**Hand-over: alternator for a small vertical wind turbine**

The customer builds wind turbines for farms and remote cabins and wants a permanent-magnet alternator for its next model. They expect to take 600 a year. It is a middle-priced product: cost counts, but a failure up a mast costs them more.

**Output.** At least 900 W at 300 rpm of the blades. Their charge controller fixes the supply: three phases, 96 V between lines within 10%, 50 Hz at that speed. No more than 200 W lost at full output. It must start turning at under 0.5 N·m, because the sites have light winds.

**Mounting.** The mast holds a shaft that stands still, and the blade arms bolt to both ends of the part that turns.
- Each blade flange: 70 mm spigot, 2 mm high, and six M10 screws on a 115 mm circle.
- Below the lower blade face: 45 mm socket, 12 mm radial locking pin at 41.5 mm, M40 × 1.5 nut thread from 89.5 to 123.5 mm.
- Above the upper blade face: 45 mm seat up to 24 mm, 35 mm seat up to 41.5 mm, then M24 × 1.5 thread up to 57 mm.
- The three leads leave through the lower end, into the mast.

**Size.** At most 370 mm in diameter, 110 mm between the blade faces and 28 kg, as two people lift it up the mast.

**Loads and duty.** The blades weigh 500 N. A storm pushes 1,500 N sideways at the upper blade face. The turbine runs day and night outdoors, to IP54, and is braked by shorting the three leads. Dealers must be able to change the bearings.

**The maker.** A general machine shop with welding, presses, painting and an assembly bay. Outside suppliers cover castings, forgings, mouldings, sheet metal, plating, electrical work and catalogue parts.

---

**What the blades and the mast ask for**

At 300 rpm the housing turns at 31.4 rad/s. For 1,000 W out, which keeps a margin, and an estimated 145 W lost, the blades must supply 1,145 / 31.4 = 36 N·m. Braking is far harder on the structure: I estimate 70 A in the shorted leads and up to 330 N·m, both still to be tested. That torque sizes everything between the winding and the mast.

The controller settles the pole count. 50 Hz at 5 turns a second needs ten pole pairs, so 20 poles.

**No gear and no iron in the winding**

A gear and a small 1,500 rpm generator would be lighter on magnets. But 0.1 N·m of drag on the fast shaft comes back as 0.5 N·m at the blades, which is the whole starting allowance. Direct drive wins.

A slotted iron stator would use less magnet, but its teeth cog. Cogging of only 1.5% of the 36 N·m is again 0.5 N·m. So the winding holds no iron. It is a flat disc between two magnet rings that turn together. Since the shaft stands still, the winding sits on it, the leads go down its bore, and there are no slip rings.

**One magnet ring or two**

Each ring has 8 mm magnets, and their faces are 16 mm apart. Two rings drive the field with 16 mm of magnet across 16 mm of air and copper, which gives half the magnets' remanence before leakage. One ring facing plain iron gives 8 / (8 + 16), a third. Magnets 16 mm thick would restore it, but would save no magnet material, and the field would fade across the whole gap instead of only to its middle. I use two rings of 20 wedge magnets, from radius 75 to 143 mm.

Behind each ring lies a 6 mm mild steel back iron. With about 0.58 T over a 2,000 mm² magnet, half the flux turns each way through 6 × 68 mm of steel, at 1.4 T. At 4 mm it would be 2.1 T, and the steel behind the magnets would saturate.

An aluminium locator, 3 mm thick, spaces the magnets. Steel there would short neighbouring poles.

**Fifteen coils in 12 mm**

Three coils to four poles gives 15 coils, five in series in each phase. Each has 80 turns of 1.4 mm wire. I estimate 0.70 mWb a turn when warm, so 4.44 × 50 × 400 × 0.0007 = 62 V a phase. About 66 m of wire makes 1.0 ohm hot. At 6 A, 56 V a phase remain, or 97 V between lines, and 1,000 W. Copper loss is 3 × 6² × 1.0 = 108 W, at 3.9 A/mm².

The coils are wound from the middle of the wire, so both ends lie outside and none crosses a face. Each finish but a phase's last is soldered to the start of the next coil of its phase. A bent copper strip joins the three first starts in a star, and crimp splices join the last finishes to the 4 mm² leads.

The winding is vacuum cast in epoxy, which reaches between the coils without a high-pressure mould. The coils come flush with the resin, so a 0.5 mm G10 skin on each side insulates and stiffens them. The disc is 13 mm thick, with 1.5 mm of running gap on each side.

**Getting 330 N·m out of the resin**

Clamping alone is the simple way to hold the disc. Six M5 screws at about 4 kN each, with friction of 0.15, hold 3.6 kN. At 44 mm radius braking needs 330 / 0.044 = 7.5 kN. So six steel drill bushes, 10 mm across, drive the disc. Each presses on 10 × 13 mm of the disc with 1.25 kN, or 9.6 MPa. The clamp ring's screws pass through them.

The bushes sit in the flange of a C45 stator hub, keyed to the shaft's 52 mm seat. The key carries 330 / 0.026 = 12.7 kN on 22 × 4 mm, 144 MPa. That is high for aluminium and acceptable for C45, which yields at about 305 MPa.

**A shell that keeps the magnets apart**

The rings pull together with 3 to 4 kN, by estimate. On separate rotors the bearings would carry this day and night. Instead, two housing halves butt at the rim and take it directly. Each back iron hangs on ten M5 screws, 400 N each, and on elastic adhesive. Ten tapered ribs on each half stiffen the wall, which is about 4.3 mm at its thinnest, and give the wind more surface to cool.

The shell also keeps rain off the magnets, which open discs on spacers would not. Cast iron would add about 9 kg to the two halves and break the 28 kg limit, so they are A356 aluminium. At 1,200 castings a year a die is hard to pay for. Sand casting from one pattern serves both halves, with 1.5° draft, fillets and machining stock. Register and bearing seat are turned in one chucking.

Iron screws and rim screws both step by 36°, one pole pair. Any way of closing the halves therefore brings north to south.

**Bearings, shaft and seals**

The 45 mm mast seat sets the bearing bore: 6209, with non-contact seals for an easy start. The storm puts 1,500 × 80.5 / 66 = 1.8 kN on the upper bearing, against a static rating of about 20 kN. That bearing locates the rotor and carries the weight. A 150 N wave washer behind the lower one leaves 0.6 mm for the aluminium to shrink. Springless grease seals close the hubs.

The shaft is C45, turned, ground and nickel plated. If the upper stay gave no help, the storm would bend it with 1,500 × 136.5 mm = 205 N·m at the locking pin. With a 16 mm bore that is 23 MPa, or about 70 MPa when trebled at the pin hole's edge, under a quarter of the yield.

**The other pieces at 600 a year**

Back irons, locators and clamp ring are laser cut, as flat rings need no tool. Skins are routed. Magnets are pressed, sintered, ground, plated and magnetised last. Bearings, seals, support rings, bushes, key, circlip, splices, grommet and fasteners are catalogue parts.

**Closing it against the magnets**

1. Join the coils and leads, cast the disc, bond the first skin, pot the coils' eyes and bond the second skin.
2. Press the bushes into the hub. Fit key, hub and circlip to the shaft.
3. Draw the leads through the shaft while the disc slides onto its bushes. Bond it, then fit grommet and clamp ring.
4. Fit bearing, iron, locator and magnets in each half.
5. Add support rings and wave washer. Slide the lower half on, then let the upper one down in a screw jig.
6. Tighten the rim screws on sealant and press in the greased seals.

**Check against the brief**

- Output of 900 W at 96 V: to be tested. Calculation gives 1,000 W at 97 V, resting on the flux estimate. Unloaded it gives 62 × √3 = 107 V, above the 105.6 V limit: the customer must say whether the controller bears that.
- 50 Hz at 300 rpm: met.
- Loss under 200 W: to be tested. 108 W is copper, and the estimated total is 145 W.
- Starting under 0.5 N·m: to be tested. The two seals take about 0.12 N·m.
- Diameter 370 mm: met, 330 mm.
- Blade faces within 110 mm: met, 95 mm.
- Mass 28 kg: met, 24.9 kg.
- Mast and blade interfaces, leads through the lower end: met, with 70 × 2 mm spigots, M10 on 115 mm, pin at 41.5 mm, threads to 123.5 and 57 mm.
- Blade weight and storm: bearing and shaft have ample room by calculation. The housing is to be tested.
- Running day and night: in a constant storm the upper bearing lasts (33 / 2.6)³ = 2,000 million turns, about 110,000 h. Grease and seal life are to be tested.
- Braking by shorted leads: to be tested. Key and resin stresses are as above. The locking pin puts 330 / 0.0225 = 14.7 kN on 12 × 12 mm of shaft, peaking at about 400 MPa, over the yield: the mast nut's share must be worked out, or a second pin agreed with the customer. At 70 A the copper warms by 14 K a second, from 115 to 150 °C in 2.5 s: the stopping time must be worked out from the blades' inertia, and the braking staged if it is longer.
- IP54: to be tested. The housing breathes along the leads into the mast.
- Bearing change: missed so far. The halves come apart only in a jacking jig, because the magnets can trap hands, and the bearings must then be pressed out of their retaining compound. Before release we must design a jig that parts and closes the halves safely, prove it on a magnetised pair and supply it to every dealer, which adds to the cost. It has to overcome the magnets' 3 to 4 kN and the sealant's grip, guide the upper half once its bearing leaves the 45 mm seat, 48 mm up, and hold the lower half, which is then free to slide down the shaft. The model below does not yet have this jig.
- Middle price: not costed. Suppliers must quote before release. Forty magnets are the price of starting without cogging.

Other trade-offs remain. The winding should reach about 115 °C, against the resin's glass point of 150 °C, and this needs a heat run. The aluminium bearing seats loosen when warm, so they also get retaining compound. A damaged winding is replaced whole, with its hub and leads. The tightest running clearance is 1 mm, between the bearings' inner rings and the hubs; the clamp screw heads clear the upper half by 1.4 mm.

design.py (build123d, millimetres) builds the pieces and their assembly, and ends with product, the parts list, where each made piece names the folder of its shop programs. Its other words: bodies: what moves as one, the first standing still; joins: how the copies of a body hold; joints: a tree, each at 0 in the pose drawn; after: joints that move first; flexible: thin and springy; order: each copy with the way it comes from, and how far; show: about six seconds of the product at work; stands: false if it is held, hung or bolted down; mounted: what a wall, door or bench holds; along: threaded on before the wire is fixed; part_of: the larger machine; in_place: wound, tied or threaded where it sits; yearly: how many are made in a year; spec: the ratings, loads, sizes and flows of such a product; harnesses: wires and cables with their ends, holds and runs, cut to length; fills: oil, gas, sand, potting or vacuum in a vessel, not drawn.

FILE: design.py
"""Coreless axial-flux alternator: 1 kW, 96 V, three phases, 50 Hz at 300 rpm.

The shaft and the cast winding stand still; the housing turns round them with both magnet rings.
In every made piece z runs along the shaft; in the halves, shaft and stator it counts from the winding's middle.
It is braked by shorting the leads (330 N m at most); brake switch, fuse and rectifier belong to the turbine's controller.
"""
from math import asin, cos, degrees, radians, sin, tan

from build123d import *


# Housing halves
RIM_R, FACE_Z, RIM_EDGE = 165, 26.5, 0.8
SEAM_Z = 1.5  # the seam lies this far toward the long end
HUB_R, HUB_Z, HUB_EDGE = 71, 47.5, 1
HUB_FOOT_R, HUB_STEP_Z = 72, 37  # the hub steps out a little where the ribs begin
SPIGOT_R, SPIGOT_Z = 35, 49.5  # centres the blade flange
RIBS, RIB_END_R, RIB_TIP, RIB_FOOT, RIB_FILLET = 10, 150, 0.5, 1, 2  # sawtooth ribs, set like a fan
RIM_SCREW_R, WASHER_T = 157.5, 1.6
RIM_SCREW_L = 40
DRAFT = 1.5
WALL, ROOM_R, ROOM_CORNER = 4.5, 150, 2  # the wall is thinnest where the ribs run out
REGISTER_R, REGISTER_H, REGISTER_PLAY = 152, 3, 0.1
BOSS_R, BOSS_H = 55, 2.5  # centres the back iron
BED_R, BED_T = 76, 0.3  # outside its seat the iron lies in elastic adhesive, so that it and the wall grow freely
BLADE_HOLES, BLADE_R = 6, 57.5  # M10 on a 115 circle for the blade flange
RIM_TAP = (6, 5, 14, 17)  # thread, core, thread depth, drilled depth
IRON_TAP = (5, 4.2, 13, 16)
BLADE_TAP = (10, 8.5, 16, 21)
M5_CLOSE, M5_CLEAR, M6_CLEAR = 5.3, 5.8, 6.6  # ISO 273, fine, coarse and medium
LEAD_IN = 0.5

# Bearings ISO 15 6209-2RZ C3 (greased, with non-contact seals for an easy start) in N7 seats
BEARING_D, BEARING_W, BEARING_Z, INNER_RING_D, BEARING_GRIP = 85, 19, 23.5, 57.8, 0.03
SHIM_D, SHIM_T = 55, 3  # the inner rings' abutments; they bridge the grinding reliefs
# The front bearing locates the rotor; a wave washer behind the rear one holds it there, and leaves the housing 0.6 to shrink
WAVES, WAVE_T, WAVE_GAP, WAVE_PRESS = 3, 0.6, 1.2, 0.2
BALL_D, BALL_R, BALL_PLAY = 12.7, 32.5, 0.02
RELIEF_D, RELIEF_H = 76, 1
SEAL_D, SEAL_W, SEAL_STOP_D = 55, 4, 49  # springless grease seals, about 0.06 N m each, pressed home on a shoulder

# Shaft; both threads are ISO 261 fine
SHAFT_D, STEP_D, SHORT_THREAD, LONG_THREAD, PITCH = 45, 35, 24, 40, 1.5
SHORT_END, SHORT_NECK, STEP_Z, LONG_NECK, LONG_END = -104.5, -89, -71.5, 137, 171
THREAD_CHAMFER, THREAD_RELIEF_W, THREAD_RELIEF_DEPTH = 1.2, 2.5, 1.1  # room for the threading tool
PIN_D, PIN_Z, PIN_ANGLE = 12, 89, -37  # reamed H7 for the mast's locking pin, ISO 8734 12 m6
PIN_CORE, PIN_DEPTH, PIN_DRILLED = 11.8, 12, 12.5  # blind, with a flat floor
JOURNAL_PLAY = 0.04  # g6 once it is plated, so that stator hub, bearings and mast slide on
SEAT_D, COLLAR_D = 52, 57
GROOVE_W, CLIP_GROOVE_D, CLIP_T, UNDERCUT = 2.15, 49, 2, 0.3  # DIN 471 groove, grinding reliefs
BORE_D, BORE_END, LEAD_HOLE_D, LEAD_HOLE_Z = 16, -9, 14, -1  # the leads' way
CENTRE_D, MOUTH_D = 6, 19  # 60 degree centres for grinding, the larger in the bore's mouth
KEY_W, KEY_H, KEY_L, KEY_SUNK, KEYWAY_R, KEYWAY_CORNER = 16, 10, 22, 6, 30.3, 4  # DIN 6885 B, 145 MPa under braking

# Magnet rings
POLES, MAGNET_IN, MAGNET_OUT, MAGNET_T, MAGNET_GAP, MAGNET_CORNER = 20, 75, 143, 8, 5, 2
IRON_R, IRON_T, LOCATOR_T, WINDOW_PLAY, IRON_PLAY = 148, 6, 3, 0.4, 0.15
# One iron screw and one rim screw to each pole pair, so that every way of fitting them gives the same poles
IRON_SCREWS, IRON_SCREW_R, IRON_SCREW_L = POLES // 2, 65, 20
MARK_R, MARK_L, MARK_W = 68, 6, 0.3  # engraved at each window that takes its magnet north up

# Stator: star of three phases, five coils in series in each
COILS, COIL_R, COIL_T, COIL_LEG, COIL_GAP, EYE_CORNER = 15, 146.5, 12, 15, 2, 2
ROWS, LAYERS, COIL_WIRE = 8, 10, 1.4  # 1.48 over its class H enamel: laid square, 11.84 x 14.8
# Warm, 0.70 mWb a turn gives 4.44 x 50 Hz x 5 x 80 turns x 0.0007 = 62 V a phase; at 6 A through 1 ohm, 96 V remain between lines
VOLTS, AMPS, HZ = 96, 6, 50
END_D, END_Y, END_Z, END_BEND = 2, 3, 1, 2  # a coil's own ends in glass sleeving: the start at -y and +z, the finish opposite
ROOT_R, LAP_R, LAP_L, LAP_SUNK = 71, 66, 12, 0.03  # the ends leave the nose, and are joined clear of the turns
LANE = 4.2  # a finish moves outward by one lane at each nose that it passes
STAR_W, STAR_T, STAR_OVER = 4, 1.5, 14
SPLICE_D, SPLICE_L, SPLICE_GRIP, SPLICE_R, SPLICE_Z, SPLICE_PITCH = 6, 10, 4, 48, -2, 9  # the pitch in degrees
DISC_R, SKIN_T, NOTCH_W, NOTCH_R, NOTCH_CORNER = 148.5, 0.5, 24, 50, 3.5
BARREL_R, BARREL_Z, FLANGE_R, FLANGE_Z, DISC_PLAY = 35, -15, 52, 16, 0.35
CLAMP_T, CLAMP_SCREWS, CLAMP_SCREW_R, CLAMP_SCREW_L = 5, 6, 44, 30
# Bushes in the flange drive the stator (10 MPa on the resin under braking), and the clamp ring seats on them
BUSH_D, BUSH_BORE, BUSH_L, BUSH_GRIP, BUSH_PLAY = 10, 5.5, 16, 0.02, 0.4
GROMMET_BORE, GROMMET_L, GROMMET_LIP = 10, 16, 1.5

SLOPE = tan(radians(DRAFT))
FLOOR_Z = FACE_Z - WALL
IRON_Z = FLOOR_Z - IRON_T
JOURNAL_D, STEP_SEAT_D, HUB_SEAT_D = (d - JOURNAL_PLAY for d in (SHAFT_D, STEP_D, SEAT_D))
SHOULDER_Z = BEARING_Z - SHIM_T
COLLAR_Z = SHOULDER_Z - WAVE_GAP
POCKET_Z = BEARING_Z + BEARING_W
SEAL_Z = SPIGOT_Z - SEAL_W
KEY_Z, KEYWAY_L = (BARREL_Z + FLANGE_Z) / 2, KEY_L + 2 * KEYWAY_CORNER
POLE_PITCH, COIL_PITCH = 360 / POLES, 360 / COILS
DISC_T = COIL_T + 2 * SKIN_T
BUSH_Z = BUSH_L - DISC_T / 2
# The iron screws pass the blade holes, and each lies between two windows: two halves built alike then meet north to south
IRON_HOLES = PolarLocations(IRON_SCREW_R, IRON_SCREWS, POLE_PITCH).locations
WINDOWS = PolarLocations(0, POLES, POLE_PITCH / 2).locations
CLAMP_HOLES = PolarLocations(CLAMP_SCREW_R, CLAMP_SCREWS, 180 / CLAMP_SCREWS).locations
UP = (Align.CENTER, Align.CENTER, Align.MIN)
DOWN = (Align.CENTER, Align.CENTER, Align.MAX)


def turned(points):
    """Revolves an outline of (radius, z) about the axis."""
    with BuildPart() as body:
        with BuildSketch(Plane.XZ):
            Polygon(*points, align=None)
        revolve(axis=Axis.Z)
    return body.part


def blind_hole(d, core, full, drilled):
    """A drilled or tapped hole with the drill's point, going down from z = 0."""
    point = core / 2 / tan(radians(59))
    thread = [(d / 2, 0), (d / 2, -full), (core / 2, -full)] if d > core else [(core / 2, 0)]
    return turned([(0, 0), *thread, (core / 2, -drilled), (0, -drilled - point)])


def ring(outside, inside, height):
    with BuildPart() as body:
        with BuildSketch():
            Circle(outside / 2)
            Circle(inside / 2, mode=Mode.SUBTRACT)
        extrude(amount=height)
    return body.part


def scoop():
    """The hollow between two ribs: a long ramp from one ridge down to the steep flank of the next."""
    steps, top, rim = 4, HUB_STEP_Z + 2 * RIB_FILLET + 2, RIB_END_R + 0.4
    with BuildPart() as body:
        for n in range(steps + 1):
            left = 1 - n / steps
            at_hub = FACE_Z + RIB_FOOT + left * (HUB_STEP_Z - FACE_Z)
            at_rim = FACE_Z + RIB_TIP * (0.2 + 0.7 * left)
            place = Rot(0, 0, (360 / RIBS - 1) * left) * Pos(0, 0, FACE_Z) * Rot(90 + (0 if left else 2 * DRAFT), 0, 0)
            with BuildSketch(Plane(place * Pos(0, -FACE_Z))) as section:
                foot = HUB_FOOT_R + (HUB_STEP_Z - at_hub) * SLOPE
                Polygon((foot, at_hub), (rim, at_rim), (rim, top), (HUB_FOOT_R + (HUB_STEP_Z - top) * SLOPE, top), align=None)
                fillet(section.vertices().sort_by_distance((foot, at_hub, 0))[0], RIB_FILLET + 0.5)
        loft()
        flank = body.faces().filter_by(GeomType.PLANE).sort_by(Axis.Y)[0]
        fillet(flank.edges().sort_by(Axis.Z)[0], RIB_FILLET)
    return body.part


def half_inside():
    """The turned inside as (radius, z): the bores from the seal's mouth inward, and the dish out to the rim."""
    seat, boss_z = (BEARING_D - BEARING_GRIP) / 2, FLOOR_Z - BOSS_H
    bores = [(SEAL_D / 2 + LEAD_IN, SPIGOT_Z), (SEAL_D / 2, SPIGOT_Z - 2 * LEAD_IN), (SEAL_D / 2, SEAL_Z), (SEAL_STOP_D / 2, SEAL_Z),
             (SEAL_STOP_D / 2, POCKET_Z + RELIEF_H), (RELIEF_D / 2, POCKET_Z + RELIEF_H), (RELIEF_D / 2, POCKET_Z), (seat, POCKET_Z),
             (seat, boss_z + 2 * LEAD_IN), (seat + LEAD_IN, boss_z)]
    dish = [(BOSS_R - LEAD_IN, boss_z), (BOSS_R, boss_z + LEAD_IN), (BOSS_R, FLOOR_Z), (BED_R, FLOOR_Z), (BED_R + 1, FLOOR_Z + BED_T),
            (ROOM_R - ROOM_CORNER, FLOOR_Z + BED_T), (ROOM_R, FLOOR_Z + BED_T - ROOM_CORNER)]
    return bores, dish


def half_joint(front):
    """The rim's joint face, outward: the front half has the register's recess, the rear half its lip."""
    edge = 0.3
    if front:
        z, floor = -SEAM_Z, REGISTER_H - SEAM_Z + edge
        register = [(ROOM_R, floor), (REGISTER_R, floor), (REGISTER_R, z + edge), (REGISTER_R + edge, z)]
    else:
        z, tip, lip = SEAM_Z, SEAM_Z - REGISTER_H, REGISTER_R - REGISTER_PLAY / 2
        register = [(ROOM_R, tip), (lip - LEAD_IN, tip), (lip, tip + LEAD_IN), (lip, z)]
    return register + [(RIM_R - edge, z), (RIM_R, z + edge)]


RIM_OUTSIDE = [(RIM_R, FACE_Z - RIM_EDGE), (RIM_R - RIM_EDGE, FACE_Z), (RIB_END_R, FACE_Z)]
RIDGES = [(RIB_END_R, FACE_Z + RIB_TIP), (HUB_R + (HUB_Z - HUB_STEP_Z) * SLOPE, HUB_STEP_Z)]
HUB_OUTSIDE = [(HUB_R + HUB_EDGE * SLOPE, HUB_Z - HUB_EDGE), (HUB_R - HUB_EDGE, HUB_Z), (SPIGOT_R, HUB_Z),
               (SPIGOT_R, SPIGOT_Z - LEAD_IN), (SPIGOT_R - LEAD_IN, SPIGOT_Z)]


def half(front):
    bores, dish = half_inside()
    with BuildPart() as body:
        with BuildSketch(Plane.XZ):
            Polygon(*bores, *dish, *half_joint(front), *RIM_OUTSIDE, *RIDGES, *HUB_OUTSIDE, align=None)
        revolve(axis=Axis.Z)
        with PolarLocations(0, RIBS):
            add(SCOOP, mode=Mode.SUBTRACT)
        with Locations((0, 0, HUB_Z)), PolarLocations(BLADE_R, BLADE_HOLES):
            add(BLADE_HOLE, mode=Mode.SUBTRACT)
        with Locations((0, 0, FLOOR_Z)), Locations(IRON_HOLES):
            add(IRON_HOLE, rotation=(180, 0, 0), mode=Mode.SUBTRACT)
        with Locations((0, 0, SEAM_Z)), PolarLocations(RIM_SCREW_R, RIBS):
            if front:
                Hole(M6_CLEAR / 2)
            else:
                add(RIM_HOLE, rotation=(180, 0, 0), mode=Mode.SUBTRACT)
    return body.part


SCOOP, BLADE_HOLE, IRON_HOLE, RIM_HOLE = scoop(), blind_hole(*BLADE_TAP), blind_hole(*IRON_TAP), blind_hole(*RIM_TAP)


def make_front_half():
    return half(front=True)


def make_rear_half():
    return half(front=False)


def shaft_long_side(stock=0):
    """(radius, z) from the long end to the collar, with stock on what is ground."""
    thread, journal, edge = LONG_THREAD / 2, JOURNAL_D / 2 + stock, LEAD_IN + stock
    return [(thread - THREAD_CHAMFER, LONG_END), (thread, LONG_END - THREAD_CHAMFER), (thread, LONG_NECK),
            (journal - edge, LONG_NECK), (journal, LONG_NECK - edge), (journal, COLLAR_Z),
            (COLLAR_D / 2 - LEAD_IN, COLLAR_Z), (COLLAR_D / 2, COLLAR_Z - LEAD_IN)]


def shaft_short_side(stock=0):
    """(radius, z) from the short end to the collar."""
    thread, step, journal = SHORT_THREAD / 2, STEP_SEAT_D / 2 + stock, JOURNAL_D / 2 + stock
    seat, edge = HUB_SEAT_D / 2 + stock, LEAD_IN + stock
    return [(thread - THREAD_CHAMFER, SHORT_END), (thread, SHORT_END + THREAD_CHAMFER), (thread, SHORT_NECK),
            (step - edge, SHORT_NECK), (step, SHORT_NECK + edge), (step, STEP_Z),
            (journal - edge, STEP_Z), (journal, STEP_Z + edge), (journal, -SHOULDER_Z),
            (seat - edge, -SHOULDER_Z), (seat, 2 * edge - SHOULDER_Z), (seat, FLANGE_Z), (COLLAR_D / 2, FLANGE_Z)]


# Grooves as (diameter, lower z, width)
LONG_GROOVES = [(LONG_THREAD - 2 * THREAD_RELIEF_DEPTH, LONG_NECK, THREAD_RELIEF_W),
                (SHAFT_D - 2 * UNDERCUT, COLLAR_Z, GROOVE_W)]
SHORT_GROOVES = [(SHORT_THREAD - 2 * THREAD_RELIEF_DEPTH, SHORT_NECK - THREAD_RELIEF_W, THREAD_RELIEF_W),
                 (SHAFT_D - 2 * UNDERCUT, -SHOULDER_Z - GROOVE_W, GROOVE_W),
                 (CLIP_GROOVE_D, BARREL_Z - GROOVE_W, GROOVE_W),
                 (SEAT_D - 2 * UNDERCUT, FLANGE_Z - GROOVE_W, GROOVE_W)]


def make_shaft():
    cone = tan(radians(30))
    blank = turned([(0, SHORT_END + CENTRE_D / 2 / cone), (CENTRE_D / 2, SHORT_END), *shaft_short_side(), *shaft_long_side()[::-1],
                    (MOUTH_D / 2, LONG_END), (0, LONG_END - MOUTH_D / 2 / cone)])
    grooves = [Pos(0, 0, z) * ring(COLLAR_D, d, width) for d, z, width in LONG_GROOVES + SHORT_GROOVES]
    bore = Pos(0, 0, LONG_END) * blind_hole(BORE_D, BORE_D, 0, LONG_END - BORE_END)
    with BuildPart() as body:
        add(blank)
        add([*grooves, bore], mode=Mode.SUBTRACT)
        with Locations(Pos(SHAFT_D / 2, 0, PIN_Z) * Rot(0, 90, 0)):
            CounterBoreHole(PIN_CORE / 2, PIN_D / 2, PIN_DEPTH, PIN_DRILLED)
        with Locations((0, 0, LEAD_HOLE_Z)):
            Cylinder(LEAD_HOLE_D / 2, SEAT_D, rotation=(0, -90, 0), align=UP, mode=Mode.SUBTRACT)
        with BuildSketch(Plane.YZ.offset(SEAT_D / 2 - KEY_SUNK)), Locations((0, KEY_Z)):
            RectangleRounded(KEY_W, KEYWAY_L, KEYWAY_CORNER)
        extrude(amount=KEY_H, mode=Mode.SUBTRACT)
    return body.part


def magnet_outline(play=0):
    def side(x):
        return x * tan(radians(180 / POLES)) - MAGNET_GAP / 2

    with BuildSketch() as outline:
        Polygon((MAGNET_IN, -side(MAGNET_IN)), (MAGNET_OUT, -side(MAGNET_OUT)), (MAGNET_OUT, side(MAGNET_OUT)),
                (MAGNET_IN, side(MAGNET_IN)), align=None)
        fillet(outline.vertices(), MAGNET_CORNER)
        if play:
            offset(amount=play)
    return outline.sketch


def make_magnet():
    """N48SH, north toward +z."""
    outline = magnet_outline()
    with BuildPart() as body:
        extrude(outline, amount=MAGNET_T / 2, both=True)
    return body.part


def plate(outside, bore, holes, hole_d):
    """The outline of a flat ring with its screw holes."""
    with BuildSketch() as outline:
        Circle(outside)
        Circle(bore, mode=Mode.SUBTRACT)
        with Locations(holes):
            Circle(hole_d / 2, mode=Mode.SUBTRACT)
    return outline.sketch


def make_back_iron():
    outline = plate(IRON_R, BOSS_R + IRON_PLAY, IRON_HOLES, M5_CLEAR)
    with BuildPart() as body:
        extrude(outline, amount=IRON_T)
    return body.part


def make_magnet_locator():
    """Its close screw holes centre it; the marked face looks toward the stator."""
    outline, window = plate(IRON_R, BOSS_R + IRON_PLAY, IRON_HOLES, M5_CLOSE), magnet_outline(WINDOW_PLAY)
    with BuildPart() as body:
        with BuildSketch():
            add(outline)
            with Locations(WINDOWS):
                add(window, mode=Mode.SUBTRACT)
        extrude(amount=LOCATOR_T)
        with Locations(WINDOWS[::2]), Locations((MARK_R, 0, LOCATOR_T)):
            Box(MARK_L, MARK_W, MARK_W, align=DOWN, mode=Mode.SUBTRACT)
    return body.part


def coil_outline(build):
    """The wedge that the winding fills at this build; 0 gives the eye."""
    half_angle = radians(COIL_PITCH / 2)
    inset, radius = COIL_LEG + EYE_CORNER + COIL_GAP / 2, COIL_R - COIL_LEG - EYE_CORNER
    apex, corner = (inset / sin(half_angle), 0), degrees(half_angle - asin(inset / radius))
    with BuildSketch() as outline:
        with BuildLine():
            arc = CenterArc((0, 0), radius, -corner, 2 * corner)
            Polyline(arc @ 1, apex, arc @ 0)
        make_face()
        offset(amount=EYE_CORNER + build)
    return outline.sketch


def about_axis(angle, *point):
    return Vector(*point).rotate(Axis.Z, angle)


def wound_coil(*finish):
    """Wound outward from the middle of its wire, as two halves of four rows, so that both ends lie outside and none crosses a face."""
    outline = coil_outline(COIL_LEG) - coil_outline(0)  # the room that the turns fill
    start = [(ROOT_R, -END_Y, END_Z), (LAP_R, -END_Y, END_Z), (LAP_R, -END_Y - LAP_L, END_Z)]
    with BuildPart() as body:
        extrude(outline, amount=COIL_T / 2, both=True)
        for end in (start, [(ROOT_R, END_Y, -END_Z), *finish]):
            with BuildLine() as path:
                FilletPolyline(*end, radius=END_BEND)
            with BuildSketch(Plane(end[0], z_dir=(1, 0, 0))):
                Circle(END_D / 2)
            sweep(path=path.wire())
    return body.part


def make_coil():
    """Its finish passes over the finishes of two coils, and lies on the start of the third, to which it is soldered."""
    level = END_Z + END_D - LAP_SUNK
    passing = [about_axis(n * COIL_PITCH, LAP_R - (3 - n) * LANE, 0, level) for n in (1, 2)]
    lap = [about_axis(3 * COIL_PITCH, LAP_R, -END_Y - back, level) for back in (LAP_L + END_BEND, 2 * END_BEND)]
    return wound_coil((LAP_R - 3 * LANE, END_Y, -END_Z), *passing, *lap)


def lead_coil(side):
    """The last coil of a phase: the same winding, its finish led to the lead's splice."""
    mouth = SPLICE_R + SPLICE_L
    splice = [about_axis(side * (SPLICE_PITCH - COIL_PITCH), r, 0, SPLICE_Z) for r in (mouth + END_BEND, mouth - SPLICE_GRIP)]
    return wound_coil((LAP_R - END_BEND, END_Y, -END_Z), *splice)


def make_u_lead_coil():
    return lead_coil(-1)


def make_v_lead_coil():
    return lead_coil(0)


def make_w_lead_coil():
    return lead_coil(1)


def make_star_link():
    """A strip bent on edge, soldered on the starts of the three first coils."""
    with BuildPart() as body:
        with BuildSketch(Plane.XZ), Locations((LAP_R, 0)):
            Rectangle(STAR_W, STAR_T)
        revolve(axis=Axis.Z, revolution_arc=2 * COIL_PITCH + STAR_OVER)
    return body.part


def make_lead_splice():
    """Bought: a crimp sleeve in its shrink tube, which also covers the end of the lead's insulation."""
    floor = SPLICE_L - SPLICE_GRIP
    return turned([(0, 0), (SPLICE_D / 2, 0), (SPLICE_D / 2, SPLICE_L), (END_D / 2, SPLICE_L), (END_D / 2, floor), (0, floor)])


# Coils 1, 4, 7 ... are phase U; the lead coil of V lies on +x
COIL_PLACES = [Rot(0, 0, (n + 2) * COIL_PITCH) for n in range(COILS)]
SPLICE_PLACES = [Rot(0, 0, side * SPLICE_PITCH) * Pos(SPLICE_R, 0, SPLICE_Z) * Rot(0, 90, 0) for side in (-1, 0, 1)]
STAR_PLACE = COIL_PLACES[0] * Rot(0, 0, -STAR_OVER) * Pos(0, 0, END_Z - LAP_SUNK + (END_D + STAR_T) / 2)


def winding():
    """All that is cast into the stator disc."""
    coils = [make_coil()] * (COILS - 3) + [lead_coil(side) for side in (-1, 0, 1)]
    pieces = [*coils, make_star_link(), *[make_lead_splice()] * 3]
    return [place * piece for place, piece in zip([*COIL_PLACES, STAR_PLACE, *SPLICE_PLACES], pieces)]


def stator_outline():
    """The notch in the bore is the leads' way from their splices to the hub."""
    blank = plate(DISC_R, BARREL_R + DISC_PLAY, CLAMP_HOLES, BUSH_D + BUSH_PLAY)
    with BuildSketch() as outline:
        add(blank)
        RectangleRounded(NOTCH_R, NOTCH_W, NOTCH_CORNER, align=(Align.MIN, Align.CENTER), mode=Mode.SUBTRACT)
    return outline.sketch


def make_stator_disc():
    """The mould's pegs locate the coils by their eyes, which are potted when the first skin is on."""
    # The resin is a quartz-filled class H epoxy, oven cured to a glass point of 150 C; the winding reaches 115 C
    outline, eye, copper = stator_outline(), coil_outline(1), winding()
    with BuildPart() as body:
        with BuildSketch():
            add(outline)
            with Locations(COIL_PLACES):
                add(eye, mode=Mode.SUBTRACT)
        extrude(amount=COIL_T / 2, both=True)
        add(copper, mode=Mode.SUBTRACT)
    return body.part


def make_stator_skin():
    """Glass laminate that insulates and stiffens one face of the stator."""
    outline = stator_outline()
    with BuildPart() as body:
        extrude(outline, amount=SKIN_T)
    return body.part


def make_stator_hub():
    bore, edge = SEAT_D / 2, LEAD_IN
    blank = turned([(bore, BARREL_Z + edge), (bore + edge, BARREL_Z), (BARREL_R - edge, BARREL_Z), (BARREL_R, BARREL_Z + edge),
                    (BARREL_R, DISC_T / 2), (FLANGE_R, DISC_T / 2), (FLANGE_R, FLANGE_Z - edge), (FLANGE_R - edge, FLANGE_Z),
                    (bore + edge, FLANGE_Z), (bore, FLANGE_Z - edge)])
    with BuildPart() as body:
        add(blank)
        with Locations((0, 0, BUSH_Z)), Locations(CLAMP_HOLES):
            Hole(5 / 2)  # M5
            Cylinder(BUSH_D / 2, BUSH_L, align=DOWN, mode=Mode.SUBTRACT)
        Box(KEYWAY_R, KEY_W, 2 * FLANGE_Z, align=(Align.MIN, Align.CENTER, Align.CENTER), mode=Mode.SUBTRACT)
        with Locations((0, 0, LEAD_HOLE_Z)):
            Cylinder(LEAD_HOLE_D / 2, FLANGE_R, rotation=(0, -90, 0), align=UP, mode=Mode.SUBTRACT)
    return body.part


def make_clamp_ring():
    outline = plate(FLANGE_R, BARREL_R + DISC_PLAY, CLAMP_HOLES, M5_CLEAR)
    with BuildPart() as body:
        extrude(outline, amount=CLAMP_T)
    return body.part


# Bought parts
def screw(d, length, head, key, socket_floor, knurls=0):
    """head: its outline as (radius, z), from the bearing face up."""
    blank = turned([(0, -length), (d / 2 - 0.6, -length), (d / 2, 0.6 - length), (d / 2, 0), *head, (0, head[-1][1])])
    with BuildPart() as body:
        add(blank)
        with BuildSketch(Plane.XY.offset(socket_floor)):
            RegularPolygon(key / 2, 6, major_radius=False)
        extrude(amount=d, mode=Mode.SUBTRACT)
        if knurls:
            with BuildSketch(Plane.XY.offset(0.8)), PolarLocations(head[0][0], knurls):
                Rectangle(0.25, 0.25, rotation=45)
            extrude(amount=d, mode=Mode.SUBTRACT)
    return body.part


def make_rim_screw():
    return screw(6, RIM_SCREW_L, [(5, 0), (5, 5.4), (4.5, 6)], 5, 2.7, knurls=40)


def make_clamp_screw():
    return screw(5, CLAMP_SCREW_L, [(4.25, 0), (4.25, 4.5), (3.85, 5)], 4, 2.25)


def make_iron_screw():
    return screw(5, IRON_SCREW_L, [(4.75, 0), (4.75, 0.4), (4.3, 1.1), (3.2, 2.1), (1.9, 2.75)], 3, 1)


def spring_washer(bore, outside):
    """DIN 7980, pressed flat."""
    with BuildPart() as body:
        with BuildSketch(Plane.XZ), Locations(((outside + bore) / 4, WASHER_T / 2)):
            RectangleRounded((outside - bore) / 2, WASHER_T, 0.3)
        revolve(axis=Axis.Z, revolution_arc=352)
    return body.part


def make_spring_washer():
    return spring_washer(6.1, 9.9)


def make_small_spring_washer():
    return spring_washer(5.1, 8.8)


def ball_track(play=0):
    return Pos(0, 0, BEARING_W / 2) * Torus(BALL_R, BALL_D / 2 + play)


def make_inner_ring():
    return ring(INNER_RING_D, SHAFT_D, BEARING_W) - ball_track(BALL_PLAY)


def make_outer_ring():
    """With both seals, and the balls that hold the inner ring."""
    bore, shield, outside, w = INNER_RING_D / 2 + 0.3, RELIEF_D / 2 - 1, BEARING_D / 2, BEARING_W
    return turned([(bore, 0.5), (shield, 0.5), (shield, 0), (outside - 1, 0), (outside, 1), (outside, w - 1),
                   (outside - 1, w), (shield, w), (shield, w - 0.5), (bore, w - 0.5)]) + ball_track()


def make_shim():
    return ring(SHIM_D, SHAFT_D + 0.1, SHIM_T)


def make_wave_washer():
    """Drawn a little into what it presses on."""
    rise = (WAVE_GAP + WAVE_PRESS - WAVE_T) / 2
    rims = [Edge.make_spline([about_axis(a, d / 2, 0, rise * cos(radians(WAVES * a))) for a in range(0, 360, 10)], periodic=True)
            for d in (SHAFT_D + 0.6, SHIM_D)]
    return Pos(0, 0, -WAVE_T / 2) * Solid.extrude(Face.make_surface_from_curves(*rims), (0, 0, WAVE_T))


def make_lip_seal():
    """Its closed face is at the top; the lip is drawn 0.2 into the shaft."""
    lip, case, web = SHAFT_D / 2, SEAL_D / 2 + 0.1, SEAL_W - 1.2
    return turned([(case, 0), (case, SEAL_W), (lip + 0.8, SEAL_W), (lip + 0.8, web), (lip - 0.2, 1), (lip - 0.2, 0.6),
                   (lip + 0.6, 0.4), (lip + 1.8, web), (case - 1.4, web), (case - 1.4, 0)])


def make_key():
    with BuildPart() as body:
        Box(KEY_H, KEY_W, KEY_L, align=(Align.MIN, Align.CENTER, Align.CENTER))
    return body.part


def make_drive_bush():
    return ring(BUSH_D + BUSH_GRIP, BUSH_BORE, BUSH_L)


def make_circlip():
    groove = CLIP_GROOVE_D / 2
    with BuildPart() as body:
        with BuildSketch():
            with Locations((1, 0)):
                Circle(groove + 4.2)
            with Locations((-groove - 2.5, 0)):
                RectangleRounded(8, 16, 2.5)
            Circle(groove, mode=Mode.SUBTRACT)
            with Locations((-groove - 3.5, 0)):
                Rectangle(10, 3, mode=Mode.SUBTRACT)
                with GridLocations(0, 9, 1, 2):
                    Circle(1.25, mode=Mode.SUBTRACT)
        extrude(amount=CLIP_T)
    return body.part


def make_grommet():
    bore, neck, lip = GROMMET_BORE / 2, BORE_D / 2 + 0.2, MOUTH_D / 2 + 1.5
    return turned([(bore, -GROMMET_L), (neck, -GROMMET_L), (neck, 0), (lip, 0), (lip, GROMMET_LIP), (bore + 0.6, GROMMET_LIP), (bore, 0.6)])


AXIS = Pos(0, 0, RIM_R) * Rot(0, 90, 0)
FLIP = Rot(180, 0, 0)
FRONT, REAR = SIDES = AXIS * FLIP, AXIS
SHAFT = AXIS * Rot(0, 0, PIN_ANGLE)
STATOR = SHAFT * Rot(0, 0, 180)

if __name__ == "__main__":
    coil, skin, splice, bush = make_coil(), make_stator_skin(), make_lead_splice(), make_drive_bush()
    iron, locator, magnet, iron_screw = make_back_iron(), make_magnet_locator(), make_magnet(), make_iron_screw()
    inner_ring, outer_ring, shim, seal = make_inner_ring(), make_outer_ring(), make_shim(), make_lip_seal()
    rim_screw, clamp_screw, washer, small_washer = make_rim_screw(), make_clamp_screw(), make_spring_washer(), make_small_spring_washer()
    rim_holes = PolarLocations(RIM_SCREW_R, RIBS).locations
    iron_faces = [side * Pos(0, 0, IRON_Z) * FLIP for side in SIDES]
    iron_holes = [face * hole * Pos(0, 0, LOCATOR_T) for face in iron_faces for hole in IRON_HOLES]
    clamp_holes = [SHAFT * FLIP * hole * Pos(0, 0, DISC_T / 2 + CLAMP_T) for hole in CLAMP_HOLES]
    # Poles alternate round each ring, north up in the marked windows
    poles = [face * window * Pos(0, 0, MAGNET_T / 2) * Rot(180 * n, 0, 0) for face in iron_faces for n, window in enumerate(WINDOWS)]
    assembly = Compound(children=[
        SHAFT * make_shaft(),  # Shaft-1
        SHAFT * Pos(SEAT_D / 2 - KEY_SUNK, 0, KEY_Z) * make_key(),  # Key-1
        SHAFT * make_stator_hub(),  # Stator hub-1
        *[SHAFT * hole * Pos(0, 0, -DISC_T / 2) * bush for hole in CLAMP_HOLES],  # Drive bush
        SHAFT * Pos(0, 0, BARREL_Z - CLIP_T) * make_circlip(),  # Circlip-1
        SHAFT * Pos(0, 0, LONG_END) * make_grommet(),  # Grommet-1
        STATOR * make_stator_disc(),  # Stator disc-1
        *[STATOR * turn * Pos(0, 0, COIL_T / 2) * skin for turn in (FLIP, Location())],  # Stator skin
        *[STATOR * place * coil for place in COIL_PLACES[:-3]],  # Coil
        STATOR * COIL_PLACES[-3] * make_u_lead_coil(),  # U lead coil-1
        STATOR * COIL_PLACES[-2] * make_v_lead_coil(),  # V lead coil-1
        STATOR * COIL_PLACES[-1] * make_w_lead_coil(),  # W lead coil-1
        STATOR * STAR_PLACE * make_star_link(),  # Star link-1
        *[STATOR * place * splice for place in SPLICE_PLACES],  # Lead splice
        SHAFT * FLIP * Pos(0, 0, DISC_T / 2) * make_clamp_ring(),  # Clamp ring-1
        *[hole * Pos(0, 0, WASHER_T) * clamp_screw for hole in clamp_holes],  # Clamp screw
        *[AXIS * Pos(0, 0, z) * shim for z in (-BEARING_Z, COLLAR_Z)],  # Shim
        AXIS * Pos(0, 0, BEARING_Z - WAVE_GAP / 2) * make_wave_washer(),  # Wave washer-1
        *[side * Pos(0, 0, BEARING_Z) * inner_ring for side in SIDES],  # Bearing inner ring
        *[side * Pos(0, 0, BEARING_Z) * outer_ring for side in SIDES],  # Bearing outer ring
        FRONT * make_front_half(),  # Front half-1
        REAR * make_rear_half(),  # Rear half-1
        *[side * Pos(0, 0, IRON_Z) * iron for side in SIDES],  # Back iron
        *[face * locator for face in iron_faces],  # Magnet locator
        *[hole * Pos(0, 0, WASHER_T) * iron_screw for hole in iron_holes],  # Iron screw
        *[hole * small_washer for hole in iron_holes + clamp_holes],  # Small spring washer
        *[place * magnet for place in poles],  # Magnet
        *[side * Pos(0, 0, SEAL_Z) * seal for side in SIDES],  # Lip seal
        *[FRONT * hole * Pos(0, 0, FACE_Z) * washer for hole in rim_holes],  # Spring washer
        *[FRONT * hole * Pos(0, 0, FACE_Z + WASHER_T) * rim_screw for hole in rim_holes],  # Rim screw
    ])


def copies(name, count, first=1):
    return [f"{name}-{n}" for n in range(first, first + count)]


def put(names, way, travel):
    return {"put": names, "from": [way, 0, 0], "travel": travel}


def rotor_steps(n, housing, inward):
    """Builds one half with its magnet ring and bearing, from its open side."""
    return [{"put": [housing]},
            put([f"Bearing outer ring-{n}", f"Bearing inner ring-{n}"], inward, 45),
            put([f"Back iron-{n}"], inward, 30),
            put([f"Magnet locator-{n}"], inward, 30),
            put(copies("Small spring washer", IRON_SCREWS, 1 + (n - 1) * IRON_SCREWS), inward, 30),
            put(copies("Iron screw", IRON_SCREWS, 1 + (n - 1) * IRON_SCREWS), inward, 40),
            put(copies("Magnet", POLES, 1 + (n - 1) * POLES), inward, 30)]


def made(folder, material, finish):
    return {"folder": folder, "material": material, "finish": finish}


def on_stator(place):
    """Where a place of the stator lies in the product, and the way that its z points."""
    return [[round(v, 2) for v in vector] for vector in ((STATOR * place).position, Plane(STATOR * place).z_dir)]


HALVES, SPLICES, BUSHES = ["Front half-1", "Rear half-1"], copies("Lead splice", 3), copies("Drive bush", CLAMP_SCREWS)
WOUND = copies("Coil", COILS - 3) + [f"{phase} lead coil-1" for phase in "UVW"]
MOUTHS = [on_stator(place * FLIP) for place in SPLICE_PLACES]
HUB_HOLE, TAIL = Pos(SEAT_D / 2, 0, LEAD_HOLE_Z) * Rot(0, -90, 0), Pos(0, 0, LONG_END + 2)
BUNDLE = PolarLocations(3, 3, -120).locations  # U, V and W side by side

product = {
    "name": "Coreless permanent-magnet alternator",
    "yearly": 600,
    "part_of": "wind turbine",
    "stands": False,
    "mounted": ["Shaft-1"],
    "pieces": {
        "Front half": made("front_half", "aluminium A356", "white paint"),
        "Rear half": made("rear_half", "aluminium A356", "white paint"),
        "Shaft": made("shaft", "steel C45", "nickel"),
        "Back iron": made("back_iron", "mild steel S235", "zinc steel"),
        "Magnet locator": made("magnet_locator", "aluminium 5052-H32", "aluminium"),
        "Magnet": made("magnet", "magnet NdFeB", "nickel"),
        "Coil": made("coil", "copper winding", "copper"),
        **{f"{phase} lead coil": made(f"{phase.lower()}_lead_coil", "copper winding", "copper") for phase in "UVW"},
        "Star link": made("star_link", "copper ETP", "copper"),
        "Stator disc": made("stator_disc", "cast epoxy", "#b98a3c plastic"),
        "Stator skin": made("stator_skin", "G10 laminate", "#a9b86a plastic"),
        "Stator hub": made("stator_hub", "steel C45", "zinc steel"),
        "Clamp ring": made("clamp_ring", "aluminium 5052-H32", "aluminium"),
        "Rim screw": {"bought": f"ISO4762 M6x{RIM_SCREW_L}", "material": "stainless steel 304", "finish": "stainless steel"},
        "Clamp screw": {"bought": f"ISO4762 M5x{CLAMP_SCREW_L}", "material": "stainless steel 304", "finish": "stainless steel"},
        "Iron screw": {"bought": f"ISO7380 M5x{IRON_SCREW_L}", "material": "stainless steel 304", "finish": "stainless steel"},
        "Spring washer": {"bought": "spring washer DIN 7980 M6", "material": "stainless spring steel 301", "finish": "stainless steel"},
        "Small spring washer": {"bought": "spring washer DIN 7980 M5", "material": "stainless spring steel 301", "finish": "stainless steel"},
        **{f"Bearing {race} ring": {"bought": "BEARING 6209-2RZ C3", "material": "bearing steel 100Cr6", "finish": "steel"}
           for race in ("inner", "outer")},
        "Shim": {"bought": "support ring DIN 988 S 45x55x3", "material": "spring steel", "finish": "steel"},
        "Wave washer": {"bought": "wave spring washer 45.6x55x0.6, 3.6 high when free, 150 N at 1.2", "material": "spring steel",
                        "finish": "blackened steel", "flexible": True},
        "Lip seal": {"bought": "springless grease seal G 45x55x4 NBR", "material": "rubber NBR", "finish": "black rubber"},
        "Key": {"bought": "parallel key DIN 6885 B 16x10x22", "material": "steel C45", "finish": "steel"},
        "Drive bush": {"bought": "press-fit bush DIN 179 A 5.5x16", "material": "case-hardening steel 16MnCr5", "finish": "steel"},
        "Circlip": {"bought": "circlip DIN 471 52x2", "material": "spring steel", "finish": "blackened steel", "flexible": True},
        "Grommet": {"bought": "sleeve grommet 16x10x16", "material": "rubber EPDM", "finish": "black rubber"},
        "Lead splice": {"bought": "crimp splice DIN 46341 4 mm2 in PTFE shrink tube", "material": "copper ETP", "finish": "black plastic"},
    },
    "bodies": {
        "stator": ["Shaft-1"],
        "rotor": HALVES + copies("Back iron", 2) + copies("Magnet locator", 2) + copies("Magnet", 2 * POLES)
        + copies("Iron screw", 2 * IRON_SCREWS) + copies("Bearing outer ring", 2) + copies("Lip seal", 2)
        + copies("Rim screw", RIBS) + copies("Spring washer", RIBS) + copies("Small spring washer", 2 * IRON_SCREWS),
    },
    "joins": [
        ["Stator hub-1", "Shaft-1", "glue"],  # retaining compound takes up the play; the key carries the torque
        ["Grommet-1", "Shaft-1", "press"],
        *[[bush, other, how] for bush in BUSHES for other, how in (("Stator hub-1", "press"), ("Stator disc-1", "glue"))],
        # From the star point, each finish goes to the start of the next coil of its phase, and the last to its lead
        *[["Star link-1", coil, "solder"] for coil in WOUND[:3]],
        *[[coil, following, "solder"] for coil, following in zip(WOUND, WOUND[3:])],  # the sleeving is drawn over each lap
        *[[splice, coil, "crimp"] for splice, coil in zip(SPLICES, WOUND[-3:])],
        *[["Stator disc-1", copper, "overmould"] for copper in [*WOUND, "Star link-1", *SPLICES]],
        *[[skin, "Stator disc-1", "glue"] for skin in copies("Stator skin", 2)],
        ["Stator skin-2", "Stator hub-1", "glue"],
        [*HALVES, "glue"],  # flange sealant, which only seals: the rim screws carry the load
        # The bearings also have retaining compound, as their seats grow when warm
        *[[f"{part}-{n}", housing, how] for n, housing in enumerate(HALVES, 1)
          for part, how in (("Bearing outer ring", "press"), ("Lip seal", "press"), ("Back iron", "glue"))],
        *[[f"Magnet-{n + 1}", f"Back iron-{n // POLES + 1}", "glue"] for n in range(2 * POLES)],
    ],
    "joints": [{"name": "spin", "type": "hinge", "on": "stator", "moves": "rotor", "at": [0, 0, RIM_R], "axis": [1, 0, 0]}],
    "fills": [{"in": "Stator disc-1", "of": "potting", "litres": 0.1}],  # the coils' eyes
    # The flying leads are sized for the braking current, 70 A for seconds. They are crimped on before the stator is cast, and drawn
    # through the shaft as it slides home; the housing breathes between them. From the grommet they go on 600 down the mast
    "harnesses": [{
        "name": "Phase leads", "after": "@winding",
        "ends": {"out": {"by": "open", "at": on_stator(TAIL)[0], "out": [-1, 0, 0],
                         "pins": {str(pin): on_stator(TAIL * place)[0] for pin, place in enumerate(BUNDLE, 1)}},
                 **{end: {"on": splice, "by": "splice", "at": at, "out": way, "along": way}
                    for end, splice, (at, way) in zip("uvw", SPLICES, MOUTHS)}},
        "holds": {"exit": {"by": "Grommet-1", "at": [LONG_END - GROMMET_L / 2, 0, RIM_R], "along": [1, 0, 0], "after": "Grommet-1"}},
        "runs": [*[[end, 207, on_stator(HUB_HOLE * place)[0], "exit"] for end, place in zip("uvw", BUNDLE)], ["exit", 10, "out"]],
        "wires": [[end.upper(), f"{end}.1", f"out.{pin}", f"4 mm2 silicone {colour}", AMPS]
                  for pin, (end, colour) in enumerate(zip("uvw", ("brown", "black", "grey")), 1)],
    }],
    "order": [
        {"group": "winding", "steps": [
            {"put": [WOUND[-1]]},
            *[put([coil], 1, 20) for coil in WOUND[-2::-1]],
            put(["Star link-1"], 1, 15),
            *[{"put": [splice], "from": way, "travel": 10} for splice, (_, way) in zip(SPLICES, MOUTHS)],
            {"put": ["Stator disc-1"], "in_place": "poured"},
            put(["Stator skin-1"], -1, 15),
            put(["Stator skin-2"], 1, 15)]},
        {"group": "hub", "steps": [{"put": ["Stator hub-1"]}, put(BUSHES, -1, 30)]},
        {"group": "front", "steps": rotor_steps(1, "Front half-1", 1)},
        {"group": "rear", "steps": rotor_steps(2, "Rear half-1", -1)},
        {"put": ["Shaft-1"]},
        {"put": ["Key-1"], "from": on_stator(HUB_HOLE)[1], "travel": 15},
        put(["@hub"], -1, 125),
        put(["Circlip-1"], -1, 100),
        put(["@winding"], -1, 120),
        put(["Grommet-1"], 1, 25),
        put(["Clamp ring-1"], -1, 105),
        put(copies("Small spring washer", CLAMP_SCREWS, 1 + 2 * IRON_SCREWS), -1, 15),
        put(copies("Clamp screw", CLAMP_SCREWS), -1, 35),
        put(["Shim-1"], -1, 90),
        put(["Shim-2"], 1, 160),
        put(["Wave washer-1"], 1, 155),
        put(["@rear"], 1, 180),
        put(["@front"], -1, 115),  # a screw jig on its blade holes lets it down against the magnets' pull
        put(copies("Spring washer", RIBS), -1, 15),
        put(copies("Rim screw", RIBS), -1, 50),
        put(["Lip seal-1"], -1, 70),  # both seals are packed with grease, and go on over a fitting sleeve
        put(["Lip seal-2"], 1, 135),
    ],
    "show": [{"move": {"spin": 90}, "seconds": 1.5}, {"move": {"spin": 720}, "seconds": 4.5, "steady": True}],
    "spec": {
        "volts": VOLTS, "amps": AMPS, "hz": HZ, "watts": 1000, "watts_lost": 145, "ka": 0.07, "ip": "IP54",
        "size": [LONG_END + GROMMET_LIP - SHORT_END, 2 * RIM_R, 2 * RIM_R], "grams": 24900,
        "mates": [["Shaft-1", "M40x1.5"], ["Shaft-1", "M24x1.5"], *[[housing, f"PCD {2 * BLADE_R:g}"] for housing in HALVES]],
        "loads": [{"joint": "spin", "newton_metres": 330},  # braking; 36 at the rated output
                  {"on": "Front half-1", "newtons": 1500, "way": [0, 1, 0], "at": [-HUB_Z, -BLADE_R, RIM_R]},  # storm on the blades
                  {"on": "Front half-1", "newtons": 500, "way": [1, 0, 0], "at": [-HUB_Z, -BLADE_R, RIM_R]},  # their weight
                  *[{"on": iron, "newtons": 4000, "way": [way, 0, 0]} for iron, way in zip(copies("Back iron", 2), (1, -1))]],  # magnets' pull
    },
}
